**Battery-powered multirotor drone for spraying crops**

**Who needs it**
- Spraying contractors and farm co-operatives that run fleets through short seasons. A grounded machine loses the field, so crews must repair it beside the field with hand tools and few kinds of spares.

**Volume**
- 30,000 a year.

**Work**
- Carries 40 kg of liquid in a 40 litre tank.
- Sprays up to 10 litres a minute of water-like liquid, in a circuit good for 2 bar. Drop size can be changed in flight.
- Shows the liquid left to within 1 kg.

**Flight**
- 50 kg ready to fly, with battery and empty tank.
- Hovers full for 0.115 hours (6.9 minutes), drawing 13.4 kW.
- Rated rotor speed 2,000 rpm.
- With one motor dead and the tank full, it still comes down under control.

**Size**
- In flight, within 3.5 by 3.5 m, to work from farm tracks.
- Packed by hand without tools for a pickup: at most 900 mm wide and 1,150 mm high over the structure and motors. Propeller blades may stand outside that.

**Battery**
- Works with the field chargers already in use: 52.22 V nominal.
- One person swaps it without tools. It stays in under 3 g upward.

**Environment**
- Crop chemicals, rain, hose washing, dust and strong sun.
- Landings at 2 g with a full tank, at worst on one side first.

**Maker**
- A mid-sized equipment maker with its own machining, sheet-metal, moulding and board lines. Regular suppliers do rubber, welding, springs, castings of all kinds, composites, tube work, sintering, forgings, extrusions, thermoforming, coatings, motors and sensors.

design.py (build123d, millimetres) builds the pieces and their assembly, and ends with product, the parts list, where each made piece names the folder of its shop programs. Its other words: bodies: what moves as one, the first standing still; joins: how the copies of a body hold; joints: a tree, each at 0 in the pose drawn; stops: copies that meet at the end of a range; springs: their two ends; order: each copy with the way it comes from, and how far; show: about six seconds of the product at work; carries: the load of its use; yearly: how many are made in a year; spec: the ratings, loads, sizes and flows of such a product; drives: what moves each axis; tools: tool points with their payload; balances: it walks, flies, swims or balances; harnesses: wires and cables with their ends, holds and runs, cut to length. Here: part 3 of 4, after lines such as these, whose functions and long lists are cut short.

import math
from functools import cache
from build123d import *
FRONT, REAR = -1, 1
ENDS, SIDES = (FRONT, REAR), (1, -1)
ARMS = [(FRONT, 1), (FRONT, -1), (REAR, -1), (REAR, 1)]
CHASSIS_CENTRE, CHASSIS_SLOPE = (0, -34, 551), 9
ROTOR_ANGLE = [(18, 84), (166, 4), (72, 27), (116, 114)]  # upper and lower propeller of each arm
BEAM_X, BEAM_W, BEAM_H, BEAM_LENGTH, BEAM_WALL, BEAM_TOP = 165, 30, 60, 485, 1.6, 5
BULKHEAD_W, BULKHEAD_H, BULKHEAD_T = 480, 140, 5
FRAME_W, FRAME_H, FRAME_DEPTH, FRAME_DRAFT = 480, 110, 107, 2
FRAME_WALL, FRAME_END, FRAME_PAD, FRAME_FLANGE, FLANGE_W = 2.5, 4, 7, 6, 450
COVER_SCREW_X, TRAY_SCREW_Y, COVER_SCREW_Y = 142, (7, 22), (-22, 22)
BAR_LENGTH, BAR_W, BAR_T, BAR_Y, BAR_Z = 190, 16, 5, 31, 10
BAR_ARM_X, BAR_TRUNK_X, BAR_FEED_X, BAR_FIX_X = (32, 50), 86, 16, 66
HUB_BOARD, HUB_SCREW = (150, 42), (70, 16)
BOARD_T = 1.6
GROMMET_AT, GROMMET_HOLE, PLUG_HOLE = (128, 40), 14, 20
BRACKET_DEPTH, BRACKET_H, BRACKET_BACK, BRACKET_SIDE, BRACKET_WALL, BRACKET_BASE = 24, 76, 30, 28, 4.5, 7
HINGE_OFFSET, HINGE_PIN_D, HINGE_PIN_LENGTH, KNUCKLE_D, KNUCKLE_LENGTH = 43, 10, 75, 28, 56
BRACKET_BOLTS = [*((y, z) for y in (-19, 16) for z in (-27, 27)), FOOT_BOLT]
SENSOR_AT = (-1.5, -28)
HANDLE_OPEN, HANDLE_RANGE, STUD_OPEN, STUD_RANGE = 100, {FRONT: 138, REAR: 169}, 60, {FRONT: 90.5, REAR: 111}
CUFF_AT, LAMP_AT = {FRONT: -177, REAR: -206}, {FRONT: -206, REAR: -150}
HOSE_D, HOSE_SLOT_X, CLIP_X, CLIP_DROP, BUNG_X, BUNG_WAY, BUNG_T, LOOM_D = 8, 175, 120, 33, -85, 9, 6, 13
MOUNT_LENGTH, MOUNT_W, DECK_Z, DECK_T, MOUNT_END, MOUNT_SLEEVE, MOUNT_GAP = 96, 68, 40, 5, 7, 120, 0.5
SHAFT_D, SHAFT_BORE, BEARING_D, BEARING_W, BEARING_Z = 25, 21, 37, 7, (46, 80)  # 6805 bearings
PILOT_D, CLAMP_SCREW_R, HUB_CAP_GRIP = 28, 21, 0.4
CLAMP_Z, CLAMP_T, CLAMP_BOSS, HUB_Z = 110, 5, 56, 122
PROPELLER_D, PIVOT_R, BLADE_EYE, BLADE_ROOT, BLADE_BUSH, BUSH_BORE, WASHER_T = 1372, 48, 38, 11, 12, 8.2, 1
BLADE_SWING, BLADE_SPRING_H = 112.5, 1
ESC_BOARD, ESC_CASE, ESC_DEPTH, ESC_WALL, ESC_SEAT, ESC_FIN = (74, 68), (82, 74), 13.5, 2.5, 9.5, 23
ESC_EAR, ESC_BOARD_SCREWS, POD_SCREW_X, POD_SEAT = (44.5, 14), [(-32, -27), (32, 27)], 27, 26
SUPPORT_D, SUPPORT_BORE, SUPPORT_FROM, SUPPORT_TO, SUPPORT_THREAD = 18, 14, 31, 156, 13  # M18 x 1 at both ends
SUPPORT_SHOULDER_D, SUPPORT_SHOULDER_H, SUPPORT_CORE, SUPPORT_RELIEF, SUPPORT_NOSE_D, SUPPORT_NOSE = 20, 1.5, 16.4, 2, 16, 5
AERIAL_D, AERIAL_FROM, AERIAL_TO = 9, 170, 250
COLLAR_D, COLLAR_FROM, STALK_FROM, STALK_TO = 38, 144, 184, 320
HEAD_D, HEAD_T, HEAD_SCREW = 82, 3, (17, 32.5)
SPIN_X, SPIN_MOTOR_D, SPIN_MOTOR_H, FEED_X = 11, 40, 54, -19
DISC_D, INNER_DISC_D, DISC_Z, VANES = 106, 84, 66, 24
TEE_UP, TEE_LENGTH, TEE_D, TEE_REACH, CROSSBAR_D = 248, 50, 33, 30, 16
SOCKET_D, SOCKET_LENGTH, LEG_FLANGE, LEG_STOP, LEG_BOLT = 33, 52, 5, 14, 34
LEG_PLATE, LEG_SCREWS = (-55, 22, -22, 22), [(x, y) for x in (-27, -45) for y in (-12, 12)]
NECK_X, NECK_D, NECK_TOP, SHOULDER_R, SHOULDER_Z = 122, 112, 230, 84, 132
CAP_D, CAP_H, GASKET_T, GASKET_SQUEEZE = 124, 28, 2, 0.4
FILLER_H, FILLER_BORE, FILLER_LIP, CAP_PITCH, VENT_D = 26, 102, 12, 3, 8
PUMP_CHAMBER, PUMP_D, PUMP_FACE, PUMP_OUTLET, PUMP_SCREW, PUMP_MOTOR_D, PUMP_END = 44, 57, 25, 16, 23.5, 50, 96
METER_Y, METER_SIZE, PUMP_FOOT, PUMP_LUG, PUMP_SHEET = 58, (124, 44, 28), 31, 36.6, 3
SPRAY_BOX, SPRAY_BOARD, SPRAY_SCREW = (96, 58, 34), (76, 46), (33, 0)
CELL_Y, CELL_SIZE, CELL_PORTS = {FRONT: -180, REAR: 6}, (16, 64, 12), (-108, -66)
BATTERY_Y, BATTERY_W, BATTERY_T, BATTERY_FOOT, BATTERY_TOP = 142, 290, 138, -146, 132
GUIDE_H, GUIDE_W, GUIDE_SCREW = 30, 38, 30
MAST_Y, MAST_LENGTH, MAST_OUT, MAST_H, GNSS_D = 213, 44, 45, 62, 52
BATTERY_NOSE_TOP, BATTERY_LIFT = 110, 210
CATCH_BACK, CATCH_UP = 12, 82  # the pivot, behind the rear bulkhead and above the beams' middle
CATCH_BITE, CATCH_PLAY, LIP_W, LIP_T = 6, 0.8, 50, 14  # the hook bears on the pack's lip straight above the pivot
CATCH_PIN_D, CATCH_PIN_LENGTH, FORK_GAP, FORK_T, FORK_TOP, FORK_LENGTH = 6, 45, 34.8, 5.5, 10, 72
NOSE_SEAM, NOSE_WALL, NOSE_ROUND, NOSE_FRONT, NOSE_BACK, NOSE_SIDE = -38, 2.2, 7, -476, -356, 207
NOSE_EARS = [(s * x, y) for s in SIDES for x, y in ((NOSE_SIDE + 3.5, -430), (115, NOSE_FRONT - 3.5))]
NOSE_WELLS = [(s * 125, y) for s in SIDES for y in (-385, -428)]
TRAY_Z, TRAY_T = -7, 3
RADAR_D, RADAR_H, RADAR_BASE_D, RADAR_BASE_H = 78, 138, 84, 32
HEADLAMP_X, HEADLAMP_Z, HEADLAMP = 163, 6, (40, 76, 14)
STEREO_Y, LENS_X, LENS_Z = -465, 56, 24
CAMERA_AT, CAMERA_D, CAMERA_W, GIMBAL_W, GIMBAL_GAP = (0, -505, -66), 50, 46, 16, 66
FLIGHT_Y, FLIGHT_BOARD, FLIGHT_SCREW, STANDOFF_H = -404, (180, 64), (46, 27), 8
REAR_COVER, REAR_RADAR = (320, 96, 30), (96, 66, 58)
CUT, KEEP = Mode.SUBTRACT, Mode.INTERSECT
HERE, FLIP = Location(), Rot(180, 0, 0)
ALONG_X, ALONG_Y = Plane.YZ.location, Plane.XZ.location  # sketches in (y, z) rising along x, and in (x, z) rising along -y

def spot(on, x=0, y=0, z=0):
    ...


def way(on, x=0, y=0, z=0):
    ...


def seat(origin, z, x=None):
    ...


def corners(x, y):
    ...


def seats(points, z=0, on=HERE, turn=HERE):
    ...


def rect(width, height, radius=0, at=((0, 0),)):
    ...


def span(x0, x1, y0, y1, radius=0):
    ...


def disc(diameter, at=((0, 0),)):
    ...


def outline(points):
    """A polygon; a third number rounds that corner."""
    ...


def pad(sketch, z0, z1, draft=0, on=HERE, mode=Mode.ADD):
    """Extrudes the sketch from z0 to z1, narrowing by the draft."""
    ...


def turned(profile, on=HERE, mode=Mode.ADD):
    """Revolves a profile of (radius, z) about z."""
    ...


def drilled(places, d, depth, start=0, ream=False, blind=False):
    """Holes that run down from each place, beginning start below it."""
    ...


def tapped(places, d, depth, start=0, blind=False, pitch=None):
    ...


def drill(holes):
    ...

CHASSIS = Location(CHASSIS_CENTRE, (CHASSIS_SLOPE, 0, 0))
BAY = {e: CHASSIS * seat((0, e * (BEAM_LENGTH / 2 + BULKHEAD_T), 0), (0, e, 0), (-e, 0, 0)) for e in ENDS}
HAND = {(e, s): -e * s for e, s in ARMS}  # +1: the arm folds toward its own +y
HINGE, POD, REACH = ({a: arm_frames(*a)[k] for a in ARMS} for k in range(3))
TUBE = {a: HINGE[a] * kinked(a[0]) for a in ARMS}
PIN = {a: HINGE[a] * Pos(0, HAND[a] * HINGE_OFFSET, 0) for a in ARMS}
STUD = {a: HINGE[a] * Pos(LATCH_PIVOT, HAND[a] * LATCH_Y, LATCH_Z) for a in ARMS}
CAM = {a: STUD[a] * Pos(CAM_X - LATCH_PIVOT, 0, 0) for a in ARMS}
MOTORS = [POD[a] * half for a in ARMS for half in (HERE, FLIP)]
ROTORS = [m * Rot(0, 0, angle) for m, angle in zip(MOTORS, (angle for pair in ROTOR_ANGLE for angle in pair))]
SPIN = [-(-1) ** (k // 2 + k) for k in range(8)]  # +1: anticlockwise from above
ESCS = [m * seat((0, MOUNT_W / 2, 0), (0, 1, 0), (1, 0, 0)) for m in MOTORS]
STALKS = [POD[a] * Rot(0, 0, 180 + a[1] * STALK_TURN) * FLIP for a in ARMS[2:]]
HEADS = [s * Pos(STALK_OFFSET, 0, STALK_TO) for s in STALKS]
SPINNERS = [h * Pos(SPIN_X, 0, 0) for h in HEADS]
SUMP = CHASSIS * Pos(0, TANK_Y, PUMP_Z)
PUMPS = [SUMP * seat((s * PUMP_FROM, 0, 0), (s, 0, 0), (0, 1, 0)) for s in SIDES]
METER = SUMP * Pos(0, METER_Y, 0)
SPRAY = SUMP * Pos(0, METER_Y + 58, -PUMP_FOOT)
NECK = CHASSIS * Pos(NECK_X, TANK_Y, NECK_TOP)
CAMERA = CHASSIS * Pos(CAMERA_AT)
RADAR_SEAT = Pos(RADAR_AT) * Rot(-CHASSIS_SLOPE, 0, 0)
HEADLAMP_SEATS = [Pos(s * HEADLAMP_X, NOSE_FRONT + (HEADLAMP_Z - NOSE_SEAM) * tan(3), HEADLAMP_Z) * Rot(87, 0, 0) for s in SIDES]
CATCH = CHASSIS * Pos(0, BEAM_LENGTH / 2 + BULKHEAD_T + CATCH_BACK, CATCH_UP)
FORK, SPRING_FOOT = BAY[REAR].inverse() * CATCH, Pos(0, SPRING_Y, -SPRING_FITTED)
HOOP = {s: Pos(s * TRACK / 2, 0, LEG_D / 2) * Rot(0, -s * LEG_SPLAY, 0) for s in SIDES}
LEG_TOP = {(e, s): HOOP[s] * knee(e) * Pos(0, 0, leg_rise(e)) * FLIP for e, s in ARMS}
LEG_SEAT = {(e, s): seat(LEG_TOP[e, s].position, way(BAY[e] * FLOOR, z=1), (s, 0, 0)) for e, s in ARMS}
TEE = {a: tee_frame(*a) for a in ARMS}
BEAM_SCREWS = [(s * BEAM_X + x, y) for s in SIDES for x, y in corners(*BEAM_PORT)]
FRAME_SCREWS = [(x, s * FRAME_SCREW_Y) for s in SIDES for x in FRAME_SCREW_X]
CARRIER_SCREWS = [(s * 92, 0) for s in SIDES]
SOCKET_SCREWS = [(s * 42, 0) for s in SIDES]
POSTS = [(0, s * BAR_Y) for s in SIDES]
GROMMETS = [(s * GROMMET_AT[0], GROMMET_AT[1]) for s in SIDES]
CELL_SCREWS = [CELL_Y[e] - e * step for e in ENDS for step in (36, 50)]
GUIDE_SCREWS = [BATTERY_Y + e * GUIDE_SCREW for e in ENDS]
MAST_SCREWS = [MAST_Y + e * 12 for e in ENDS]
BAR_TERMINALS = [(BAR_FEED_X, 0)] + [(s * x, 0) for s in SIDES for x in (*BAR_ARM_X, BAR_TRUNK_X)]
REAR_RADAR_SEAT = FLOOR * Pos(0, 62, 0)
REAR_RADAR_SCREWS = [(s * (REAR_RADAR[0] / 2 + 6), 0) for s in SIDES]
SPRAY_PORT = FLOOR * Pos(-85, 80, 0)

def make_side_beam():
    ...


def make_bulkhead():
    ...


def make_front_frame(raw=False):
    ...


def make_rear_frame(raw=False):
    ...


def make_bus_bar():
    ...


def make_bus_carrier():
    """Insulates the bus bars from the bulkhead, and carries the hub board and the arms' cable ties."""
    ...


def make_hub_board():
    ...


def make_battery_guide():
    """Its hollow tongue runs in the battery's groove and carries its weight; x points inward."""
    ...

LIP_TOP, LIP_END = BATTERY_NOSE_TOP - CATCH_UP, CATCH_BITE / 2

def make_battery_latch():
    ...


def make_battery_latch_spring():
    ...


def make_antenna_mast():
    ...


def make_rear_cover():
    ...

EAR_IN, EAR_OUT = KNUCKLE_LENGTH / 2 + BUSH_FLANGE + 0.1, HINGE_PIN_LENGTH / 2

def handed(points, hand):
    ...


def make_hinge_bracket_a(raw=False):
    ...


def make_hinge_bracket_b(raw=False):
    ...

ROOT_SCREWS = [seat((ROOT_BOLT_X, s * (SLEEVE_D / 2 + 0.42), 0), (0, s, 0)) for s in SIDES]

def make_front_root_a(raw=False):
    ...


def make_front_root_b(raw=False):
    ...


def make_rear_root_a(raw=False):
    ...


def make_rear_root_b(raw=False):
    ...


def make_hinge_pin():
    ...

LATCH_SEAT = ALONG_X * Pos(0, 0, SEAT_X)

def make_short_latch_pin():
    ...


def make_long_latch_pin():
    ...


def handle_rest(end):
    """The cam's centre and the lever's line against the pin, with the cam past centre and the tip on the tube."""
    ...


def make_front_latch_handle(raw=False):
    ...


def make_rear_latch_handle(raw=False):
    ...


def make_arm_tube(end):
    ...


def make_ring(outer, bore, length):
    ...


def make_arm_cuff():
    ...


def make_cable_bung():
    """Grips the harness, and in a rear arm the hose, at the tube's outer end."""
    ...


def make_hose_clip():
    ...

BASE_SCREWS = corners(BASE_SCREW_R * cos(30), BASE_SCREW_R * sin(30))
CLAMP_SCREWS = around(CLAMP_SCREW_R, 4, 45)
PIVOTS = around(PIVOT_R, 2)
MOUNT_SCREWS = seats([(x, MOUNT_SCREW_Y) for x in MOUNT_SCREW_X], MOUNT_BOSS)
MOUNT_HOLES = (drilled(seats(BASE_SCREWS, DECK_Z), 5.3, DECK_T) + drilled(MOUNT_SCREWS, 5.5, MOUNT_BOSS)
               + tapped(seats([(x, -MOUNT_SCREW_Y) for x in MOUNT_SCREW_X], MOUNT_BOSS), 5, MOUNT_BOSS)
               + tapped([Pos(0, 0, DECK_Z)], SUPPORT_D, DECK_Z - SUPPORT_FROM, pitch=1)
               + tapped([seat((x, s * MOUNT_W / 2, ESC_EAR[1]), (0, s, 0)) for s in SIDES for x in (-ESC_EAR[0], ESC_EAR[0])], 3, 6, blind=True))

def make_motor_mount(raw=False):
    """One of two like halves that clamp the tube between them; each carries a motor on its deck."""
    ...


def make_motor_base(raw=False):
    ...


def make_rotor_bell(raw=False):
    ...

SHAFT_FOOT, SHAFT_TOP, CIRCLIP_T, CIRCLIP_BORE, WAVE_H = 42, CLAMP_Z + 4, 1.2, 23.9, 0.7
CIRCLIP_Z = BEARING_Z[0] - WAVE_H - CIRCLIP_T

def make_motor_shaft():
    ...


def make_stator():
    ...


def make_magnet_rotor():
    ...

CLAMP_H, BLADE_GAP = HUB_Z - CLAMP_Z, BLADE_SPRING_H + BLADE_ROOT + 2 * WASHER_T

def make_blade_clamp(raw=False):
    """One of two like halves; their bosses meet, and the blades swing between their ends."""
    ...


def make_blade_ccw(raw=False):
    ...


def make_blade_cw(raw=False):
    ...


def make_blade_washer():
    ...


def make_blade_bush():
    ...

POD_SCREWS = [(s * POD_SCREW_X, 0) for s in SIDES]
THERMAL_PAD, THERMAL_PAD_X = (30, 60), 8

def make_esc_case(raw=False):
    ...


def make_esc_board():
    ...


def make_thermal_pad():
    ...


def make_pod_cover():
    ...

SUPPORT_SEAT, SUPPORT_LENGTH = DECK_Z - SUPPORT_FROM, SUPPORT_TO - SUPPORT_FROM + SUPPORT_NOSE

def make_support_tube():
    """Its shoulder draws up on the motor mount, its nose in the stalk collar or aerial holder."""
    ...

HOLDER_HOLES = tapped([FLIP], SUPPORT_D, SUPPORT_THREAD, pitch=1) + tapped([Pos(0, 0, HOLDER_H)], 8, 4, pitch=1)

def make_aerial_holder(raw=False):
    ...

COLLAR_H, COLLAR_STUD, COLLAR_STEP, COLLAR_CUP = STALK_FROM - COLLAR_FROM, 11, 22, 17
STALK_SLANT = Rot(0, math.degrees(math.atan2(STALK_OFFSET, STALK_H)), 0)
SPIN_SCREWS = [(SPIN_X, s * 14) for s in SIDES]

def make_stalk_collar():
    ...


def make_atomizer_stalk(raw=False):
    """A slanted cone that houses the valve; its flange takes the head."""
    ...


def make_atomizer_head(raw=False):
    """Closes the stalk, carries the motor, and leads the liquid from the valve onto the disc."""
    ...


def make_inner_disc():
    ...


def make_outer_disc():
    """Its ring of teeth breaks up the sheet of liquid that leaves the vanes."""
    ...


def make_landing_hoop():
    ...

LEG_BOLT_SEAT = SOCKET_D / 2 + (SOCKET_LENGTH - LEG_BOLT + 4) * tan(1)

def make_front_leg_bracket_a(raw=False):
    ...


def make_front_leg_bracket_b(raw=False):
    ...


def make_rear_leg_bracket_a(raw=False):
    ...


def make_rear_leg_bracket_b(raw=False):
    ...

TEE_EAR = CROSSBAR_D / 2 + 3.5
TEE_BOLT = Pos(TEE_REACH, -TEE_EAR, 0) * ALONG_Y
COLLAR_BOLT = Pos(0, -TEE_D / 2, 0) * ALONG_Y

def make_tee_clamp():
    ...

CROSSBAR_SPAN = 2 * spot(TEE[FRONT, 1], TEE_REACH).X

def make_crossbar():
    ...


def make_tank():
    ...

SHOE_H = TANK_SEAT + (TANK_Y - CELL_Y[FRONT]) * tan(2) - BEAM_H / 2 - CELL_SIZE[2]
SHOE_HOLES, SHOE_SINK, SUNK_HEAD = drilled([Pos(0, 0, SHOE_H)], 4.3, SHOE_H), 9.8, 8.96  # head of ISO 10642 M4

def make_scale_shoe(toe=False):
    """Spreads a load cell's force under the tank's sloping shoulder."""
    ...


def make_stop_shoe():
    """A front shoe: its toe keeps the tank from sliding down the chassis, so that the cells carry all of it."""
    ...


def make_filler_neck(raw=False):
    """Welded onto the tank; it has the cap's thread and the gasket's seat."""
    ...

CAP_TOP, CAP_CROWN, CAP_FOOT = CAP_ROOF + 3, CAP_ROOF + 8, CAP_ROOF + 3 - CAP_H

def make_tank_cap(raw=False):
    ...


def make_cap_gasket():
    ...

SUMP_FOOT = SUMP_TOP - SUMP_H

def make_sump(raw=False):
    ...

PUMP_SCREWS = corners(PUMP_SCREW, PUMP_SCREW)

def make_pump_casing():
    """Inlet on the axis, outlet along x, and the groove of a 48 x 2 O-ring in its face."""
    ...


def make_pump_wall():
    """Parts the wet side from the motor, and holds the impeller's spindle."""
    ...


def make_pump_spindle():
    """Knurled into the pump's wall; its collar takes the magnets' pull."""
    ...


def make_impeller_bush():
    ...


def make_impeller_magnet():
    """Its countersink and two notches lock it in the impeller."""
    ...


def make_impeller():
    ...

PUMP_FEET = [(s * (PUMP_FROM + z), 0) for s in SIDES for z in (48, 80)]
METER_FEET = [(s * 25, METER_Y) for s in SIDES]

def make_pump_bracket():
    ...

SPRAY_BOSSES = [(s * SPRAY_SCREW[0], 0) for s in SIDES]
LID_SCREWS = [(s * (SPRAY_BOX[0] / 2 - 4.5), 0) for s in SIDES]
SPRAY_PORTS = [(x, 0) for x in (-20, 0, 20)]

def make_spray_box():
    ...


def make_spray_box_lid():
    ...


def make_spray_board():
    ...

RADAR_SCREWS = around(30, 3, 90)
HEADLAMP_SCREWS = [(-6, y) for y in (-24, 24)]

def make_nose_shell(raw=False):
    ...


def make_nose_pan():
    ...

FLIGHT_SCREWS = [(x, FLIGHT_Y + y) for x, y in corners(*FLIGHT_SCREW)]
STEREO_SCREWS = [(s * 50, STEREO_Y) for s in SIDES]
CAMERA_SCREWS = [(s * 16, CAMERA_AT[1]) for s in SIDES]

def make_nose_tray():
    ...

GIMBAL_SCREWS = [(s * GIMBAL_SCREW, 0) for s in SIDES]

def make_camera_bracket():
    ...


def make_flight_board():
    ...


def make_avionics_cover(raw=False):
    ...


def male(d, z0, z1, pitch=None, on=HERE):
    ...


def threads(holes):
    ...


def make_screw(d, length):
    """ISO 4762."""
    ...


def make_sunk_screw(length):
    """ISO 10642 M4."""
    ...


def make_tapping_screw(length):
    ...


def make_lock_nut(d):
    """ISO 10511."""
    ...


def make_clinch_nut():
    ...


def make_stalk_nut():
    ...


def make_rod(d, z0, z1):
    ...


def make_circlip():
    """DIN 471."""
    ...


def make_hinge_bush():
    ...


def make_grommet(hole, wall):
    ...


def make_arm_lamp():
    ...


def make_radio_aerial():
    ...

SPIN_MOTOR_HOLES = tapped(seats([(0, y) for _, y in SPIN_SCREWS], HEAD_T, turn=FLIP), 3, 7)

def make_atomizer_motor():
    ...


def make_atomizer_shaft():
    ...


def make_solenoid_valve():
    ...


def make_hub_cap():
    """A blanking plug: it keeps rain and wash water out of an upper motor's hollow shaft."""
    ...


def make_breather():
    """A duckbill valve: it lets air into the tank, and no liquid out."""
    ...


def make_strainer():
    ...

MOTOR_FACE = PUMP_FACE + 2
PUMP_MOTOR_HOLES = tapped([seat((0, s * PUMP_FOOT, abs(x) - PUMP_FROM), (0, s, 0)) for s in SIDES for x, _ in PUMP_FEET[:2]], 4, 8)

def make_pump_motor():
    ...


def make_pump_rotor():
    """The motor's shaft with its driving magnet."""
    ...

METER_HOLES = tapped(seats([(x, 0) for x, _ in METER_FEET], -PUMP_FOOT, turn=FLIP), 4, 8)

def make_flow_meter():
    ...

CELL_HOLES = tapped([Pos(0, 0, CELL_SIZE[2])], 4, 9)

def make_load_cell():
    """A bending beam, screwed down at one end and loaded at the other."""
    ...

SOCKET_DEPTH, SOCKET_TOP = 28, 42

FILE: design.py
SOCKET_HOLES = tapped(seats(POSTS, BAR_Z), 8, 14)


@cache
def make_battery_socket():
    with BuildPart() as part:
        pad(rect(68, 2 * SOCKET_TOP, 4), -BULKHEAD_T - SOCKET_DEPTH, -BULKHEAD_T)
        pad(rect(96, 18, 4), -BULKHEAD_T - 4, -BULKHEAD_T)
        pad(disc(14, POSTS), -BULKHEAD_T, BAR_Z)  # sleeved posts
        pad(rect(3.2, 44, at=[(x, SOCKET_TOP) for x in (-21, -7, 7, 21)]), -BULKHEAD_T - 22.2, -BULKHEAD_T - 5.8, mode=CUT)
        drill(SOCKET_HOLES + drilled(seats(SOCKET_SCREWS, -BULKHEAD_T), 4.5, 4))
    return part.part


@cache
def make_battery():
    rest, reach = BEAM_H / 2 + GUIDE_H, BEAM_LENGTH / 2 - BATTERY_Y
    heel, under = -CATCH_BACK - CATCH_PLAY, LIP_TOP - LIP_T
    lip = [(heel - 8, -5), (heel, 3), (heel, under), (LIP_END - 2, under), (LIP_END, under + 2), (LIP_END, LIP_TOP), (heel - 8, LIP_TOP)]
    with BuildPart() as part:
        pad(rect(BATTERY_W, BATTERY_T, 16), BATTERY_FOOT, BATTERY_TOP)
        chamfer(part.edges().group_by(Axis.Z)[0] + part.edges().group_by(Axis.Z)[-1], 6)
        grip = [(80, BATTERY_TOP), (66, BATTERY_TOP + 42, 12), (-66, BATTERY_TOP + 42, 12), (-80, BATTERY_TOP), (-64, BATTERY_TOP), (-55, BATTERY_TOP + 28, 6), (55, BATTERY_TOP + 28, 6), (64, BATTERY_TOP)]
        pad(outline(grip), -12, 12, on=ALONG_Y)
        pad(span(-40, 40, 0, reach - 3, 4), SOCKET_TOP + 0.5, BATTERY_NOSE_TOP)
        pad(outline(lip), -LIP_W / 2, LIP_W / 2, on=Pos(0, reach + BULKHEAD_T + CATCH_BACK, CATCH_UP) * ALONG_X)  # lip for the latch
        pad(rect(3, 16, at=[(x, reach - SOCKET_DEPTH / 2) for x in (-21, -7, 7, 21)]), SOCKET_TOP - 20, SOCKET_TOP + 1)  # contact blades
        pad(rect(14, GUIDE_W + 0.6, at=[(s * (BEAM_X - 19.8), 0) for s in SIDES]), BATTERY_FOOT, rest, mode=CUT)
        pad(rect(8, 6, at=[(x, e * BATTERY_T / 2) for e in ENDS for x in range(-108, 109, 24)]), BATTERY_FOOT + 20, 10, mode=CUT)  # cooling channels
    return part.part


GNSS_HOLES = tapped(seats([(10, e * 12) for e in ENDS], turn=FLIP), 4, 8)


@cache
def make_gnss_antenna():
    with BuildPart() as part:
        turned([(0, 0), (GNSS_D / 2, 0), (GNSS_D / 2, 12, 3), (14, 18, 8), (0, 18)])
        drill(GNSS_HOLES)
    return part.part


RADAR_HOLES = tapped(seats(RADAR_SCREWS, turn=FLIP), 4, 8)


@cache
def make_radar():
    """The drive base of the radar and its antenna panel."""
    with BuildPart() as part:
        turned([(0, 0), (RADAR_BASE_D / 2, 0), (RADAR_BASE_D / 2, 12), (RADAR_BASE_D / 2 - 1.5, 14), (RADAR_BASE_D / 2 - 1.5, RADAR_BASE_H, 1),
                (RADAR_D / 2 - 2.2, RADAR_BASE_H), (RADAR_D / 2 - 2.2, RADAR_BASE_H + 6), (0, RADAR_BASE_H + 6)])
        pad(rect(62, 16, 3), RADAR_BASE_H, RADAR_H - 12)
        drill(RADAR_HOLES)
    return part.part


@cache
def make_radar_dome():
    r, h = RADAR_D / 2, RADAR_H - RADAR_BASE_H
    with BuildPart() as part:
        turned([(r - 2, 0), (r, 0), (r - 2, h, 10), (0, h), (0, h - 2), (r - 4, h - 2, 8)])
    return part.part


@cache
def make_rear_radar():
    w, d, h = REAR_RADAR
    with BuildPart() as part:
        pad(rect(w, d, 12), 0, h, 4)
        fillet(part.edges().group_by(Axis.Z)[-1], 6)
        pad(rect(w + 24, 16, 6), 0, 3)
        pad(disc(4.5, REAR_RADAR_SCREWS), 0, 3, mode=CUT)
    return part.part


HEADLAMP_HOLES = tapped(seats(HEADLAMP_SCREWS, turn=FLIP), 3, 7)


@cache
def make_headlamp():
    w, h, t = HEADLAMP
    with BuildPart() as part:
        pad(rect(w, h, 9), 0, t, 6)
        pad(rect(22, h - 10, 6), t - 3, t, mode=CUT)
        drill(HEADLAMP_HOLES)
    return part.part


@cache
def make_headlamp_lens():
    with BuildPart() as part:
        pad(rect(8, 44), 0, 1)
        for y in (-21, 0, 21):
            turned([(0, 0), (9, 0), (9, 6, 4), (0, 6)], Pos(0, y, 0))
    return part.part


STEREO_HOLES = tapped(seats(STEREO_SCREWS, TRAY_Z, turn=FLIP), 3, 8)


@cache
def make_stereo_camera():
    eyes = [(s * LENS_X, LENS_Z) for s in SIDES]
    with BuildPart() as part:
        pad(rect(2 * LENS_X + 22, 24, 4, [(0, STEREO_Y)]), TRAY_Z, LENS_Z + 11)
        pad(disc(15, eyes), -STEREO_Y, 494, on=ALONG_Y)
        pad(disc(10, eyes), 492.5, 494, on=ALONG_Y, mode=CUT)
        drill(STEREO_HOLES)
    return part.part


GIMBAL_HOLES = tapped(seats(GIMBAL_SCREWS, GIMBAL_GAP / 2, ALONG_X), 3, 8)


@cache
def make_gimbal_motor():
    x = GIMBAL_GAP / 2
    with BuildPart() as part:
        turned([(0, x), (17, x), (17, x - GIMBAL_W), (5.05, x - GIMBAL_W), (5.05, x - 4), (0, x - 4)], ALONG_X)
        drill(GIMBAL_HOLES)
    return part.part


@cache
def make_camera():
    x = GIMBAL_GAP / 2 - GIMBAL_W - 0.5
    with BuildPart() as part:
        turned([(0, x - CAMERA_W), (CAMERA_D / 2, x - CAMERA_W, 8), (CAMERA_D / 2, x, 2), (5, x), (5, GIMBAL_GAP / 2 - 4), (0, GIMBAL_GAP / 2 - 4)], ALONG_X)
        turned([(0, 0), (12, 0), (12, 29), (9, 29), (8, 27), (0, 27)], Rot(-CHASSIS_SLOPE, 0, 0) * ALONG_Y)
    return part.part


# Where the copies stand
def each(homes, *places):
    return [home * p for home in (homes.values() if isinstance(homes, dict) else homes) for p in places or [HERE]]


HUBS = [r * Pos(0, 0, HUB_Z) * (FLIP if k % 2 else HERE) * Pos(0, 0, BLADE_SPRING_H / 2) for k, r in enumerate(ROTORS)]  # the blades' plane; z points with the thrust

def blades(hand):
    return [hub * Rot(0, 0, turn) * Pos(PIVOT_R, 0, 0) for hub, spin in zip(HUBS, SPIN) if spin == hand for turn in (0, 180)]


def on_pad(x, turn=HERE):
    return [p for a in ARMS for p in seats(handed(BRACKET_BOLTS, HAND[a]), x, HINGE[a] * ALONG_X, turn)]


BEAMS = [CHASSIS * Pos(s * BEAM_X, 0, 0) for s in SIDES]
BEAM_TOPS = each(BEAMS, Pos(0, 0, BEAM_H / 2))
BARS = each(BAY, *seats(POSTS, BAR_Z))
MASTS = [top * Pos(0, MAST_Y, 0) * Rot(0, 0, 90 - 90 * s) for top, s in zip(BEAM_TOPS, SIDES)]
GNSS = each(MASTS, Pos(MAST_OUT, 0, MAST_H))
CELLS = each(BEAM_TOPS, *(Pos(0, CELL_Y[e], 0) * Rot(0, 0, 90 + 90 * e) for e in ENDS))
SENSORS = [HINGE[a] * ALONG_X * Pos(HAND[a] * SENSOR_AT[0], SENSOR_AT[1], 0) for a in ARMS]
LAMPS = [POD[a] * ALONG_X * Pos(0, 0, LAMP_AT[a[0]]) for a in ARMS]
FLIGHT = CHASSIS * Pos(0, FLIGHT_Y, TRAY_Z - TRAY_T + STANDOFF_H)
UNDER_TRAY = TRAY_Z - TRAY_T
SENSOR_LENGTH = 36

if __name__ == "__main__":
    assembly = Compound(children=[
        *[p * make_side_beam() for p in BEAMS],  # Side beam
        *[p * make_bulkhead() for p in each(BAY)],  # Bulkhead
        *[p * make_clinch_nut() for p in each(BAY, *seats(CARRIER_SCREWS, -BULKHEAD_T, turn=FLIP))],  # Carrier nut
        *[p * make_clinch_nut() for p in seats(SOCKET_SCREWS, on=BAY[REAR])],  # Socket nut
        *[p * make_screw(5, 16) for p in each(BAY, *seats(BEAM_SCREWS))],  # Beam screw with thread lock
        BAY[FRONT] * make_front_frame(),  # Front frame-1
        BAY[REAR] * make_rear_frame(),  # Rear frame-1
        *[p * make_screw(5, 14) for p in each(BAY, *seats(FRAME_SCREWS, -BULKHEAD_T, turn=FLIP))],  # Frame screw with thread lock
        *[p * make_grommet(GROMMET_HOLE, BULKHEAD_T) for p in each(BAY, *seats(GROMMETS))],  # Bulkhead grommet
        BAY[REAR] * SPRAY_PORT * make_grommet(PLUG_HOLE, FRAME_WALL),  # Frame grommet-1
        *[p * make_bus_carrier() for p in each(BAY)],  # Bus carrier
        *[p * make_screw(4, 10) for p in each(BAY, *seats(CARRIER_SCREWS, 2))],  # Carrier screw
        *[p * make_bus_bar() for p in BARS],  # Bus bar
        *[p * make_tapping_screw(13) for p in each(BAY, *seats(corners(BAR_FIX_X, BAR_Y), BAR_Z + BAR_T))],  # Bar screw
        *[p * make_screw(5, 8) for p in each(BARS, *seats(BAR_TERMINALS, BAR_T + 1))],  # Terminal screw
        *[p * make_hub_board() for p in each(BAY, Pos(0, 0, BAR_Z))],  # Hub board
        *[p * make_tapping_screw(9.5) for p in each(BAY, *seats(corners(*HUB_SCREW), BAR_Z + BOARD_T))],  # Hub screw
        BAY[REAR] * make_battery_socket(),  # Battery socket-1
        *[p * make_screw(4, 12) for p in seats(SOCKET_SCREWS, -BULKHEAD_T - 4, BAY[REAR], FLIP)],  # Socket screw
        *[p * make_screw(8, 16) for p in seats(POSTS, BAR_Z + BAR_T, BAY[REAR])],  # Post screw
        *[top * Pos(0, BATTERY_Y, 0) * Rot(0, 0, 90 + 90 * s) * make_battery_guide() for top, s in zip(BEAM_TOPS, SIDES)],  # Battery guide
        *[p * make_screw(4, 10) for p in each(BEAM_TOPS, *seats([(0, y) for y in GUIDE_SCREWS + MAST_SCREWS], 4))],  # Rail screw
        CHASSIS * Pos(0, BATTERY_Y, 0) * make_battery(),  # Battery-1
        CATCH * make_battery_latch(),  # Battery latch-1
        CATCH * ALONG_X * Pos(0, 0, -CATCH_PIN_LENGTH / 2) * make_rod(CATCH_PIN_D, 0, CATCH_PIN_LENGTH),  # Battery latch pin-1
        CATCH * SPRING_FOOT * make_battery_latch_spring(),  # Battery latch spring-1
        *[p * make_antenna_mast() for p in MASTS],  # Antenna mast
        *[p * make_gnss_antenna() for p in GNSS],  # GNSS antenna
        *[p * make_screw(4, 10) for p in each(GNSS, *(h["at"] * Pos(0, 0, 4) for h in GNSS_HOLES))],  # Antenna screw
        *[p * make_load_cell() for p in CELLS],  # Load cell
        *[p * make_screw(4, 12) for p in each(BEAM_TOPS, *seats([(0, y) for y in CELL_SCREWS], 6))],  # Scale screw
        *[p * make_stop_shoe() for p in each(CELLS[0::2], Pos(0, 0, CELL_SIZE[2]))],  # Stop shoe
        *[p * make_scale_shoe() for p in each(CELLS[1::2], Pos(0, 0, CELL_SIZE[2]))],  # Scale shoe
        *[p * make_sunk_screw(12) for p in each(CELLS, Pos(0, 0, CELL_SIZE[2] + SHOE_H - (SHOE_SINK - SUNK_HEAD) / 2))],  # Shoe screw
        BAY[REAR] * Pos(0, 0, FRAME_DEPTH) * make_rear_cover(),  # Rear cover-1
        *[p * make_screw(4, 8) for p in seats(corners(COVER_SCREW_X, COVER_SCREW_Y[1]), FRAME_DEPTH + 3, BAY[REAR])],  # Rear cover screw
        BAY[REAR] * REAR_RADAR_SEAT * make_rear_radar(),  # Rear radar-1
        *[p * make_screw(4, 10) for p in seats(REAR_RADAR_SCREWS, 3, BAY[REAR] * REAR_RADAR_SEAT)],  # Rear radar screw

        *[HINGE[a] * make_hinge_bracket_a() for a in ARMS[0::2]],  # Hinge bracket A
        *[HINGE[a] * make_hinge_bracket_b() for a in ARMS[1::2]],  # Hinge bracket B
        *[p * make_screw(6, 25) for p in on_pad(BRACKET_BASE - BRACKET_DEPTH)],  # Bracket bolt
        *[p * make_lock_nut(6) for p in on_pad(-BRACKET_DEPTH - FRAME_PAD, FLIP)],  # Bracket nut
        *[p * make_rod(8, -SENSOR_LENGTH - 1, -1) for p in SENSORS],  # Lock sensor
        TUBE[ARMS[0]] * make_front_root_a(),  # Front root A-1
        TUBE[ARMS[1]] * make_front_root_b(),  # Front root B-1
        TUBE[ARMS[2]] * make_rear_root_a(),  # Rear root A-1
        TUBE[ARMS[3]] * make_rear_root_b(),  # Rear root B-1
        *[p * make_hinge_bush() for p in each(PIN, Pos(0, 0, KNUCKLE_LENGTH / 2), FLIP * Pos(0, 0, KNUCKLE_LENGTH / 2))],  # Hinge bush
        *[p * make_hinge_pin() for p in each(PIN, Pos(0, 0, -EAR_OUT))],  # Hinge pin
        *[p * make_ring(12, 6.4, 1.6) for p in each(PIN, FLIP * Pos(0, 0, EAR_OUT))],  # Hinge washer
        *[p * make_screw(6, 12) for p in each(PIN, FLIP * Pos(0, 0, EAR_OUT + 1.6))],  # Hinge screw
        *[p * make_short_latch_pin() for p in each(STUD)],  # Short latch pin
        *[p * make_screw(5, 40) for p in each(CAM, LATCH_SEAT)],  # Latch screw
        *[p * make_long_latch_pin() for p in each(CAM)],  # Long latch pin
        *[CAM[a] * handle_rest(FRONT) * make_front_latch_handle() for a in ARMS[:2]],  # Front latch handle
        *[CAM[a] * handle_rest(REAR) * make_rear_latch_handle() for a in ARMS[2:]],  # Rear latch handle
        *[TUBE[a] * make_arm_tube(FRONT) for a in ARMS[:2]],  # Front arm tube
        *[TUBE[a] * make_arm_tube(REAR) for a in ARMS[2:]],  # Rear arm tube
        *[p * make_screw(5, 8) for p in each(TUBE, *ROOT_SCREWS)],  # Root screw
        *[POD[a] * ALONG_X * Pos(0, 0, CUFF_AT[a[0]]) * make_arm_cuff() for a in ARMS],  # Arm cuff
        *[p * make_cable_bung() for p in each(POD, ALONG_X * Pos(0, 0, BUNG_X - BUNG_T / 2))],  # Cable bung
        *[TUBE[a] * ALONG_X * Pos(0, 0, CLIP_X - BUNG_T / 2) * make_hose_clip() for a in ARMS[2:]],  # Hose clip
        *[p * make_arm_lamp() for p in LAMPS[:2]],  # Red lamp
        *[p * make_arm_lamp() for p in LAMPS[2:]],  # Green lamp

        *[p * make_motor_mount() for p in MOTORS],  # Motor mount
        *[p * make_screw(5, 20) for p in each(MOTORS, *MOUNT_SCREWS)],  # Mount screw
        *[p * make_motor_base() for p in MOTORS],  # Motor base
        *[p * make_screw(5, 14) for p in each(MOTORS, *seats(BASE_SCREWS, DECK_Z - DECK_T, turn=FLIP))],  # Base screw
        *[p * make_stator() for p in MOTORS],  # Stator
        *[p * make_ring(BEARING_D, 29.2, BEARING_W) for p in each(MOTORS, *(Pos(0, 0, z) for z in BEARING_Z))],  # Bearing outer ring
        *[p * make_ring(28.8, SHAFT_D, BEARING_W) for p in each(ROTORS, *(Pos(0, 0, z) for z in BEARING_Z))],  # Bearing inner ring
        *[p * make_magnet_rotor() for p in ROTORS],  # Magnet rotor
        *[p * make_rotor_bell() for p in ROTORS],  # Rotor bell
        *[p * make_motor_shaft() for p in ROTORS],  # Motor shaft
        *[p * make_ring(28.8, SHAFT_D + 0.2, WAVE_H) for p in each(ROTORS, Pos(0, 0, CIRCLIP_Z + CIRCLIP_T))],  # Wave washer
        *[p * make_circlip() for p in each(ROTORS, Pos(0, 0, CIRCLIP_Z))],  # Circlip
        *[p * make_blade_clamp() for p in each(ROTORS, Pos(0, 0, CLAMP_Z), Pos(0, 0, HUB_Z + CLAMP_H) * FLIP)],  # Blade clamp
        *[p * make_screw(5, 35) for p in each(ROTORS, *seats(CLAMP_SCREWS, HUB_Z + CLAMP_H))],  # Clamp screw
        *[p * make_hub_cap() for p in each(ROTORS[0::2], Pos(0, 0, HUB_Z + CLAMP_H))],  # Hub cap
        *[p * make_blade_ccw() for p in blades(1)],  # Blade CCW
        *[p * make_blade_cw() for p in blades(-1)],  # Blade CW
        *[p * make_blade_bush() for p in each(ROTORS, *seats(PIVOTS, CLAMP_Z + CLAMP_T))],  # Blade bush
        *[p * make_blade_washer() for p in each(HUBS, *seats(PIVOTS, -BLADE_ROOT / 2 - WASHER_T), *seats(PIVOTS, BLADE_ROOT / 2))],  # Blade washer
        *[p * make_ring(24, BLADE_BUSH + 0.4, BLADE_SPRING_H) for p in each(HUBS, *seats(PIVOTS, -BLADE_ROOT / 2 - WASHER_T, turn=FLIP))],  # Blade spring
        *[p * make_screw(8, 35) for p in each(ROTORS, *seats(PIVOTS, HUB_Z + CLAMP_H))],  # Pivot bolt
        *[p * make_lock_nut(8) for p in each(ROTORS, *seats(PIVOTS, CLAMP_Z, turn=FLIP))],  # Pivot nut
        *[p * make_esc_case() for p in ESCS],  # ESC case
        *[p * make_thermal_pad() for p in each(ESCS, Pos(THERMAL_PAD_X, 0, ESC_SEAT))],  # Thermal pad
        *[p * make_esc_board() for p in each(ESCS, Pos(0, 0, ESC_SEAT) * FLIP)],  # ESC board
        *[p * make_screw(3, 8) for p in each(ESCS, *seats(ESC_BOARD_SCREWS, ESC_SEAT - BOARD_T, turn=FLIP))],  # ESC board screw
        *[p * make_screw(3, 8) for p in each(ESCS, *seats(corners(*ESC_EAR), 3))],  # ESC case screw
        *[p * make_pod_cover() for p in each(ESCS, Pos(0, 0, -MOUNT_W / 2))],  # Pod cover
        *[p * make_screw(3, 8) for p in each(ESCS, *seats(POD_SCREWS, POD_SEAT + 2))],  # Pod screw
        *[p * make_support_tube() for p in each(MOTORS[1::2], Pos(0, 0, SUPPORT_FROM))],  # Support tube
        *[p * make_aerial_holder() for p in each(MOTORS[1:4:2], Pos(0, 0, COLLAR_FROM))],  # Aerial holder
        *[p * make_radio_aerial() for p in each(MOTORS[1:4:2], Pos(0, 0, AERIAL_FROM))],  # Radio aerial

        *[p * make_stalk_collar() for p in each(STALKS, Pos(0, 0, COLLAR_FROM))],  # Stalk collar
        *[p * make_atomizer_stalk() for p in each(STALKS, Pos(0, 0, STALK_FROM) * STALK_SLANT)],  # Atomizer stalk
        *[p * make_stalk_nut() for p in each(STALKS, Pos(0, 0, STALK_FROM + 3))],  # Stalk nut
        *[p * make_atomizer_head() for p in HEADS],  # Atomizer head
        *[p * make_screw(3, 10) for p in each(HEADS, *seats(corners(*HEAD_SCREW), HEAD_T))],  # Head screw
        *[p * make_solenoid_valve() for p in each(HEADS, Pos(FEED_X, 0, 0))],  # Solenoid valve
        *[p * make_atomizer_motor() for p in SPINNERS],  # Atomizer motor
        *[p * make_screw(3, 8) for p in each(HEADS, *seats(SPIN_SCREWS, turn=FLIP))],  # Atomizer screw
        *[p * make_atomizer_shaft() for p in SPINNERS],  # Atomizer shaft
        *[p * make_inner_disc() for p in each(SPINNERS, Pos(0, 0, DISC_Z))],  # Inner disc
        *[p * make_outer_disc() for p in each(SPINNERS, Pos(0, 0, DISC_Z))],  # Outer disc
        *[p * make_lock_nut(5) for p in each(SPINNERS, Pos(0, 0, DISC_Z + 6))],  # Disc nut

        *[p * make_landing_hoop() for p in each(HOOP)],  # Landing hoop
        LEG_TOP[ARMS[0]] * make_front_leg_bracket_a(),  # Front leg bracket A-1
        LEG_TOP[ARMS[1]] * make_front_leg_bracket_b(),  # Front leg bracket B-1
        LEG_TOP[ARMS[2]] * make_rear_leg_bracket_a(),  # Rear leg bracket A-1
        LEG_TOP[ARMS[3]] * make_rear_leg_bracket_b(),  # Rear leg bracket B-1
        *[p * make_screw(5, 12) for p in each(LEG_SEAT, *seats(LEG_SCREWS, LEG_FLANGE))],  # Leg screw
        *[p * make_screw(5, 40) for p in each(LEG_TOP, seat((0, LEG_BOLT_SEAT, LEG_BOLT), (0, 1, 0)))],  # Leg bolt
        *[p * make_lock_nut(5) for p in each(LEG_TOP, seat((0, -LEG_BOLT_SEAT, LEG_BOLT), (0, -1, 0)))],  # Leg nut
        *[p * make_tee_clamp() for p in each(TEE)],  # Tee clamp
        *[Pos(spot(TEE[e, 1], TEE_REACH)) * Pos(-CROSSBAR_SPAN / 2, 0, 0) * seat((0, 0, 0), way(TEE[e, 1], y=1).cross(Vector(1, 0, 0)), (1, 0, 0)) * make_crossbar() for e in ENDS],  # Crossbar
        *[p * make_screw(4, 30) for p in each(TEE, TEE_BOLT)],  # Tee bolt
        *[p * make_lock_nut(4) for p in each(TEE, TEE_BOLT * Pos(0, 0, -2 * TEE_EAR) * FLIP, COLLAR_BOLT * Pos(0, 0, -TEE_D) * FLIP)],  # Tee nut
        *[p * make_screw(4, 40) for p in each(TEE, COLLAR_BOLT)],  # Collar bolt

        CHASSIS * make_tank(),  # Tank-1
        NECK * make_filler_neck(),  # Filler neck-1
        NECK * make_tank_cap(),  # Tank cap-1
        NECK * Pos(0, 0, -GASKET_SQUEEZE) * make_cap_gasket(),  # Cap gasket-1
        NECK * Pos(0, 0, CAP_CROWN) * make_breather(),  # Breather valve-1
        SUMP * make_sump(),  # Sump-1
        SUMP * Pos(0, 0, SUMP_FOOT) * make_strainer(),  # Strainer-1
        *[p * make_pump_casing() for p in PUMPS],  # Pump casing
        *[p * Torus(25, 1) for p in each(PUMPS, Pos(0, 0, PUMP_FACE - 0.75))],  # Pump O-ring
        *[p * make_pump_wall() for p in each(PUMPS, Pos(0, 0, PUMP_FACE))],  # Pump wall
        *[p * make_pump_spindle() for p in each(PUMPS, Pos(0, 0, PUMP_FACE))],  # Pump spindle
        *[p * make_impeller() for p in PUMPS],  # Impeller
        *[p * make_impeller_magnet() for p in PUMPS],  # Impeller magnet
        *[p * make_impeller_bush() for p in PUMPS],  # Impeller bush
        *[p * make_pump_motor() for p in PUMPS],  # Pump motor
        *[p * make_pump_rotor() for p in PUMPS],  # Pump rotor
        *[p * make_tapping_screw(13) for p in each(PUMPS, *seats(PUMP_SCREWS, MOTOR_FACE + 3))],  # Pump screw
        METER * make_flow_meter(),  # Flow meter-1
        SUMP * Pos(0, 0, -PUMP_FOOT) * make_pump_bracket(),  # Pump bracket-1
        *[p * make_screw(4, 10) for p in seats(PUMP_FEET + METER_FEET, -PUMP_FOOT - PUMP_SHEET, SUMP, FLIP)],  # Pump bracket screw
        SPRAY * make_spray_box(),  # Spray box-1
        SPRAY * Pos(0, 0, 5) * make_spray_board(),  # Spray board-1
        *[p * make_screw(3, 10) for p in seats(SPRAY_BOSSES, 5 + BOARD_T, SPRAY)],  # Spray board screw
        SPRAY * Pos(0, 0, SPRAY_BOX[2]) * make_spray_box_lid(),  # Spray box lid-1
        *[p * make_grommet(GROMMET_HOLE, 2) for p in seats(SPRAY_PORTS, SPRAY_BOX[2] + 2, SPRAY)],  # Lid grommet
        *[p * make_tapping_screw(9.5) for p in seats(LID_SCREWS, SPRAY_BOX[2] + 2, SPRAY)],  # Lid screw

        CHASSIS * make_nose_tray(),  # Nose tray-1
        *[p * make_screw(4, 8) for p in seats([(s * COVER_SCREW_X, y) for s in SIDES for y in TRAY_SCREW_Y], FRAME_DEPTH + TRAY_T, BAY[FRONT])],  # Tray screw with thread lock
        *[p * make_ring(4.2, 3, STANDOFF_H) for p in seats(FLIGHT_SCREWS, UNDER_TRAY, CHASSIS)],  # Standoff
        *[p * make_clinch_nut() for p in seats(NOSE_WELLS, TRAY_Z, CHASSIS)],  # Tray nut
        FLIGHT * make_flight_board(),  # Flight board-1
        FLIGHT * Pos(0, 0, BOARD_T) * make_avionics_cover(),  # Avionics cover-1
        *[p * make_screw(3, 10) for p in seats(corners(*FLIGHT_SCREW), BOARD_T + 3, FLIGHT)],  # Avionics screw
        CHASSIS * make_stereo_camera(),  # Stereo camera-1
        *[p * make_screw(3, 8) for p in seats(STEREO_SCREWS, UNDER_TRAY, CHASSIS, FLIP)],  # Stereo screw
        CAMERA * make_camera_bracket(),  # Camera bracket-1
        *[p * make_screw(3, 6) for p in seats(CAMERA_SCREWS, TRAY_Z, CHASSIS)],  # Camera bracket screw
        CAMERA * make_gimbal_motor(),  # Gimbal motor-1
        *[p * make_screw(3, 8) for p in seats(GIMBAL_SCREWS, GIMBAL_GAP / 2 + TRAY_T, CAMERA * ALONG_X)],  # Gimbal screw with thread lock
        CAMERA * make_camera(),  # Camera-1
        CHASSIS * make_nose_shell(),  # Nose shell-1
        CHASSIS * make_nose_pan(),  # Nose pan-1
        *[p * make_screw(4, 10) for p in seats(NOSE_WELLS, UNDER_TRAY - 3, CHASSIS, FLIP)],  # Pan screw
        *[p * make_tapping_screw(9.5) for p in seats(NOSE_EARS, NOSE_SEAM - 3, CHASSIS, FLIP)],  # Shell screw
        CHASSIS * RADAR_SEAT * make_radar(),  # Radar-1
        CHASSIS * RADAR_SEAT * Pos(0, 0, RADAR_BASE_H) * make_radar_dome(),  # Radar dome-1
        *[p * make_screw(4, 8) for p in seats(RADAR_SCREWS, -NOSE_WALL, CHASSIS * RADAR_SEAT, FLIP)],  # Radar screw
        *[p * make_headlamp() for p in each([CHASSIS], *HEADLAMP_SEATS)],  # Headlamp
        *[CHASSIS * p * Pos(0, 0, HEADLAMP[2] - 3) * make_headlamp_lens() for p in HEADLAMP_SEATS],  # Headlamp lens
        *[CHASSIS * p * make_screw(3, 8) for p in each(HEADLAMP_SEATS, *seats(HEADLAMP_SCREWS, -NOSE_WALL, turn=FLIP))],  # Headlamp screw
    ])


# Pieces
BLACK, DARK, GREY = "#1c1c1e plastic", "#2b2a2a paint", "#9b947f plastic"
CAST, SHEET, PROFILE, WROUGHT, NYLON, FILLED = "aluminium A380", "aluminium 5052-H32", "aluminium 6063-T6", "aluminium 6061-T6", "PA6-GF30", "PP-GF30"
ROOT_NAMES = ["Front root A", "Front root B", "Rear root A", "Rear root B"]
LEG_NAMES = [name.replace("root", "leg bracket") for name in ROOT_NAMES]


def made(name, material, finish, *planned):
    planned = [t for some in planned for t in ([some] if isinstance(some, dict) else threads(some))]
    return {name: {"folder": name.lower().replace(" ", "_"), "material": material, "finish": finish, **({"threads": planned} if planned else {})}}


def unit(name, sold_as, grams, finish=BLACK, holes=(), **more):
    return {name: {"bought": sold_as, "grams": grams, "finish": finish, **({"threads": threads(holes)} if holes else {}), **more}}


def grommet(name, hole, wall):
    return unit(name, f"EPDM rubber grommet {hole - 4} x {hole} x {wall}", 1, "black rubber", material="rubber EPDM")


def standard(sold_as, *names):
    return {name: {"bought": sold_as} for name in names}


MOTOR = "frameless sensorless outrunner motor, stator 100 x 33, 48 rpm/V, 52 V 4000 W"
SPIN_MOTOR = "sealed brushless motor with driver and Hall sensors, 52 V 250 W, 14000 rpm"
PUMP_MOTOR = "sealed brushless pump motor with driver, Hall sensors and coupling magnet, 52 V 150 W"
GIMBAL = "FPV camera on a gimbal motor with encoder, 12 V 4 W"
HEADLIGHT = "LED headlamp 12 V 6 W"
PIECES = {
    **made("Side beam", PROFILE, DARK), **made("Bulkhead", SHEET, DARK), **made("Front frame", CAST, DARK), **made("Rear frame", CAST, DARK),
    **made("Bus carrier", "PBT-GF30 V0", BLACK), **made("Bus bar", "copper", "copper"), **made("Battery guide", NYLON, BLACK),
    **made("Battery latch", PROFILE, "aluminium"), **made("Battery latch spring", "stainless steel 304", "stainless steel"),
    "Battery latch pin": {"bought": f"ISO2338 {CATCH_PIN_D}x{CATCH_PIN_LENGTH}", "material": "stainless steel 303", "finish": "stainless steel"},
    **made("Antenna mast", PROFILE, DARK), **made("Scale shoe", PROFILE, "aluminium"), **made("Stop shoe", PROFILE, "aluminium"), **made("Rear cover", "ASA", GREY),
    **{k: v for name in ["Hinge bracket A", "Hinge bracket B", *ROOT_NAMES, *LEG_NAMES] for k, v in made(name, CAST, DARK).items()},
    **made("Hinge pin", "stainless steel 420", "stainless steel"),
    **made("Short latch pin", "stainless steel 420", "stainless steel"), **made("Long latch pin", "stainless steel 420", "stainless steel"),
    **made("Front latch handle", WROUGHT, DARK), **made("Rear latch handle", WROUGHT, DARK), **made("Arm cuff", "rubber EPDM", "black rubber"),
    **made("Cable bung", "rubber EPDM", "black rubber"), **made("Hose clip", "rubber EPDM", "black rubber"),
    **made("Motor mount", CAST, DARK, MOUNT_HOLES), **made("Motor base", CAST, DARK), **made("Rotor bell", CAST, DARK),
    **made("Motor shaft", "stainless steel 303", "stainless steel"), **made("Blade clamp", WROUGHT, DARK),
    **made("Blade CCW", NYLON, BLACK), **made("Blade CW", NYLON, BLACK),
    **made("Blade washer", "PET", "white plastic"), **made("Blade bush", "stainless steel 304", "stainless steel"),
    **made("ESC case", CAST, DARK), **made("Thermal pad", "silicone", "grey rubber"), **made("Pod cover", "ASA", "#262322 plastic"),

    **made("Support tube", "aluminium 7075-T6", "aluminium", male(SUPPORT_D, 0, SUPPORT_SEAT - SUPPORT_RELIEF, 1), male(SUPPORT_D, SUPPORT_TO - SUPPORT_FROM - SUPPORT_THREAD, SUPPORT_TO - SUPPORT_FROM, 1)),
    **made("Aerial holder", NYLON, BLACK, HOLDER_HOLES),
    **made("Stalk collar", WROUGHT, "aluminium", tapped([FLIP], SUPPORT_D, SUPPORT_THREAD, pitch=1), male(SUPPORT_D, COLLAR_H + 1.6, COLLAR_H + COLLAR_STUD, 1)),
    **made("Atomizer stalk", NYLON, BLACK), **made("Atomizer head", FILLED, BLACK),
    **made("Inner disc", FILLED, "#6b4034 plastic"), **made("Outer disc", FILLED, "#6b4034 plastic"),
    **made("Landing hoop", WROUGHT, "aluminium"), **made("Tee clamp", WROUGHT, DARK), **made("Crossbar", WROUGHT, DARK),
    **made("Tank", "HDPE", "#c9772e plastic"), **made("Cap gasket", "rubber EPDM", "black rubber"),
    **made("Filler neck", "HDPE", "#c9772e plastic", male(NECK_D, -FILLER_LIP - 1, -FILLER_H, CAP_PITCH)),
    **made("Tank cap", "PP", BLACK, tapped([Pos(0, 0, CAP_FOOT) * FLIP], NECK_D, 1 - FILLER_LIP - CAP_FOOT, pitch=CAP_PITCH)),
    **made("Sump", "HDPE", BLACK), **made("Pump casing", "HDPE", BLACK), **made("Pump wall", FILLED, BLACK), **made("Impeller", FILLED, "white plastic"),
    **made("Pump spindle", "stainless steel 316", "stainless steel"), **made("Pump bracket", SHEET, DARK), **made("Spray box", "ASA", BLACK), **made("Spray box lid", "ASA", BLACK),
    **made("Nose shell", "ASA", GREY), **made("Nose pan", "ASA", "#4a473c plastic"), **made("Nose tray", SHEET, DARK), **made("Camera bracket", SHEET, DARK),
    **made("Avionics cover", CAST, "grey paint"), **made("Radar dome", "ASA", GREY),
    **{k: v for name in ("Hub board", "ESC board", "Spray board", "Flight board") for k, v in made(name, "FR4", "green").items()},
    **unit("Front arm tube", "carbon fibre tube 50 x 45 x 702", 400, "#18181a plastic", material="carbon fibre"),  # both come cut and drilled
    **unit("Rear arm tube", "carbon fibre tube 50 x 45 x 631", 360, "#18181a plastic", material="carbon fibre"),
    **unit("Stator", MOTOR, 850, "copper"), **unit("Magnet rotor", MOTOR, 330, "#4a4542 paint"),
    **standard("BEARING 6805", "Bearing outer ring", "Bearing inner ring"),
    **unit("Wave washer", "stainless wave washer 25 x 29, free height 1.5", 0.5, "stainless steel"),
    **unit("Blade spring", "stainless wave washer 12.4 x 24, free height 1.7, 130 N at 1", 0.7, "stainless steel"),
    **unit("Circlip", "retaining clip DIN 471 25 x 1.2", 2, "blackened steel", material="spring steel", flexible=True),
    **unit("Hinge bush", "flanged plain bearing bush 10 x 12 x 17, PTFE-lined stainless", 6, "stainless steel"),
    **unit("Lock sensor", "inductive proximity sensor M8 x 1, range 2 on aluminium, 12 V 0.1 W", 9, "stainless steel", threads=[male(8, -1, -SENSOR_LENGTH - 1, 1)]),
    **unit("Red lamp", "LED position lamp, red, for 50 tube, 12 V 1 W", 25, "#e0262a plastic"),
    **unit("Green lamp", "LED position lamp, green, for 50 tube, 12 V 1 W", 25, "#2fae66 plastic"),
    **unit("Battery", "lithium battery 14S 52.22 V 30 Ah with management board, protection, thermistor, fuse and power switch", 12000, "#303033 plastic"),
    **unit("Battery socket", "blade battery socket 60 V 350 A", 180, holes=SOCKET_HOLES),
    **unit("GNSS antenna", "RTK GNSS antenna with receiver, CAN, 12 V 1 W", 45, holes=GNSS_HOLES),
    **unit("Load cell", "digital beam load cell 30 kg, CAN, 12 V 0.2 W", 25, "aluminium", CELL_HOLES),
    **unit("Radar", "omnidirectional phased-array radar, 12 V 12 W", 380, "#55524a paint", RADAR_HOLES),
    **unit("Rear radar", "downward and backward phased-array radar, 12 V 4 W", 180),
    **unit("Stereo camera", "stereo vision module, 12 V 3 W", 90, holes=STEREO_HOLES),
    **unit("Gimbal motor", GIMBAL, 35, holes=GIMBAL_HOLES), **unit("Camera", GIMBAL, 60),
    **unit("Headlamp", HEADLIGHT, 35, holes=HEADLAMP_HOLES), **unit("Headlamp lens", HEADLIGHT, 5, "white plastic"),
    **unit("Radio aerial", "dipole aerial 2.4 and 5.8 GHz", 12, threads=[male(8, 0, -4, 1)]),
    **unit("Atomizer motor", SPIN_MOTOR, 170, "#3a2c28 paint", SPIN_MOTOR_HOLES),
    **unit("Atomizer shaft", SPIN_MOTOR, 20, "stainless steel", threads=[male(5, DISC_Z + 5.5, DISC_Z + 14)]),
    **unit("Solenoid valve", "solenoid valve 12 V 3 W, M10 x 1, for 8 mm hose", 35, threads=[male(10, 0, 7, 1)]),
    **unit("Pump motor", PUMP_MOTOR, 230, DARK, PUMP_MOTOR_HOLES), **unit("Pump rotor", PUMP_MOTOR, 70, "stainless steel"),
    **unit("Impeller magnet", "encapsulated multipole ring magnet 32 x 14 x 4", 18, "grey plastic"),
    **unit("Impeller bush", "flanged carbon plain bearing bush 4.2 x 7 x 8", 0.5),
    **unit("Flow meter", "two-channel electromagnetic flow meter with push-in ports, 12 V 1 W", 160, holes=METER_HOLES),
    **unit("Strainer", "strainer plug M24 x 2 with seal, 50 mesh", 20, threads=[male(24, 0, 10, 2)]),
    **grommet("Bulkhead grommet", GROMMET_HOLE, BULKHEAD_T), **grommet("Frame grommet", PLUG_HOLE, FRAME_WALL), **grommet("Lid grommet", GROMMET_HOLE, 2),
    **unit("Breather valve", "EPDM rubber duckbill valve for an 8 x 3 hole", 1, "black rubber", material="rubber EPDM"),
    **unit("Hub cap", f"EPDM rubber blanking plug for a {PILOT_D} hole", 4, "black rubber", material="rubber EPDM"),
    **unit("Stalk nut", "stainless thin nut M18 x 1", 9, "stainless steel", tapped([FLIP], SUPPORT_D, 5, pitch=1)),
    **standard("ORING 48x2", "Pump O-ring"), **standard("STANDOFF M3x8", "Standoff"),
    **standard("ISO4762 M3x6", "Camera bracket screw"), **standard("ISO4762 M3x10", "Head screw", "Spray board screw", "Avionics screw"),
    **standard("ISO4762 M3x8", "ESC board screw", "ESC case screw", "Pod screw", "Atomizer screw", "Stereo screw", "Gimbal screw with thread lock", "Headlamp screw"),
    **standard("ISO4762 M4x8", "Rear cover screw", "Tray screw with thread lock", "Radar screw"),
    **standard("ISO4762 M4x10", "Carrier screw", "Rail screw", "Antenna screw", "Rear radar screw", "Pump bracket screw", "Pan screw"),
    **standard("ISO4762 M4x12", "Socket screw", "Scale screw"), **standard("ISO10642 M4x12", "Shoe screw"),
    **standard("ISO4762 M4x30", "Tee bolt"), **standard("ISO4762 M4x40", "Collar bolt"),
    **standard("ISO4762 M5x8", "Root screw", "Terminal screw"), **standard("ISO4762 M5x12", "Leg screw"),
    **standard("ISO4762 M5x14", "Frame screw with thread lock", "Base screw"), **standard("ISO4762 M5x16", "Beam screw with thread lock"), **standard("ISO4762 M5x20", "Mount screw"),
    **standard("ISO4762 M5x35", "Clamp screw"), **standard("ISO4762 M5x40", "Leg bolt", "Latch screw"),
    **standard("ISO4762 M6x12", "Hinge screw"), **standard("ISO4762 M6x25", "Bracket bolt"), **standard("ISO4762 M8x16", "Post screw"), **standard("ISO4762 M8x35", "Pivot bolt"),
    **standard("TAPPING 2.9x9.5", "Hub screw", "Lid screw", "Shell screw"), **standard("TAPPING 2.9x13", "Bar screw", "Pump screw"),
    **standard("ISO10511 M4", "Tee nut"), **standard("ISO7040 M5", "Disc nut", "Leg nut"), **standard("ISO7040 M6", "Bracket nut"), **standard("ISO7040 M8", "Pivot nut"),
    **standard("ISO7089 M6", "Hinge washer"), **standard("CLINCH M4", "Carrier nut", "Socket nut", "Tray nut"),
}


# Bodies and joints. Screws in tapped metal have a dry patch of thread lock, as have the support tubes, stalk nuts and lock sensors.
def copies(name, k=0, count=1):
    """The copies of a piece in the k-th unit that has count of them."""
    return [f"{name}-{k * count + n + 1}" for n in range(count)]


def one(name, k=0):
    return f"{name}-{k + 1}"


def kit(k, **counts):
    return [c for name, count in counts.items() for c in copies(name.replace("_", " "), k, count)]


def hinge(name, on, at, axis, **more):
    return {"name": name, "type": "hinge", "on": on, "moves": name, "at": at.position, "axis": way(at, *axis), **more}


ROOTS, LEG_BRACKETS = [one(name) for name in ROOT_NAMES], [one(name) for name in LEG_NAMES]
BRACKETS = [one("Hinge bracket " + "AB"[k % 2], k // 2) for k in range(4)]
TUBES, HANDLES = ([one(f"{'Front' if k < 2 else 'Rear'} {name}", k % 2) for k in range(4)] for name in ("arm tube", "latch handle"))
ARM_LAMPS = copies("Red lamp", 0, 2) + copies("Green lamp", 0, 2)
SHOES = kit(0, Stop_shoe=2, Scale_shoe=2)
BLADES = [copies("Blade CCW" if SPIN[m] > 0 else "Blade CW", SPIN[:m].count(SPIN[m]), 2) for m in range(8)]
PARK = {FRONT: (165, 100), REAR: (115, 165)}  # where the folded upper and lower blades point, from the arm's line away from the body


def parked(k):
    """The joint values that fold an arm's four blades to their bearings in PARK."""
    values = {}
    for half, m in enumerate((2 * k, 2 * k + 1)):
        bearing = -HAND[ARMS[k]] * SIDES[half] * PARK[ARMS[k][0]][half]
        values |= {f"rotor {m + 1}": (bearing - 90 - ROTOR_ANGLE[k][half]) * SPIN[m] * SIDES[half] % 360, f"blade {2 * m + 1}": 88, f"blade {2 * m + 2}": -88}
    return values


def unlatched(k):
    return {f"latch handle {k + 1}": HANDLE_OPEN, f"latch stud {k + 1}": STUD_OPEN}


BODIES, JOINTS, DRIVES, STOPS, JOINS = {"airframe": ["Side beam-1"]}, [], [], [], []
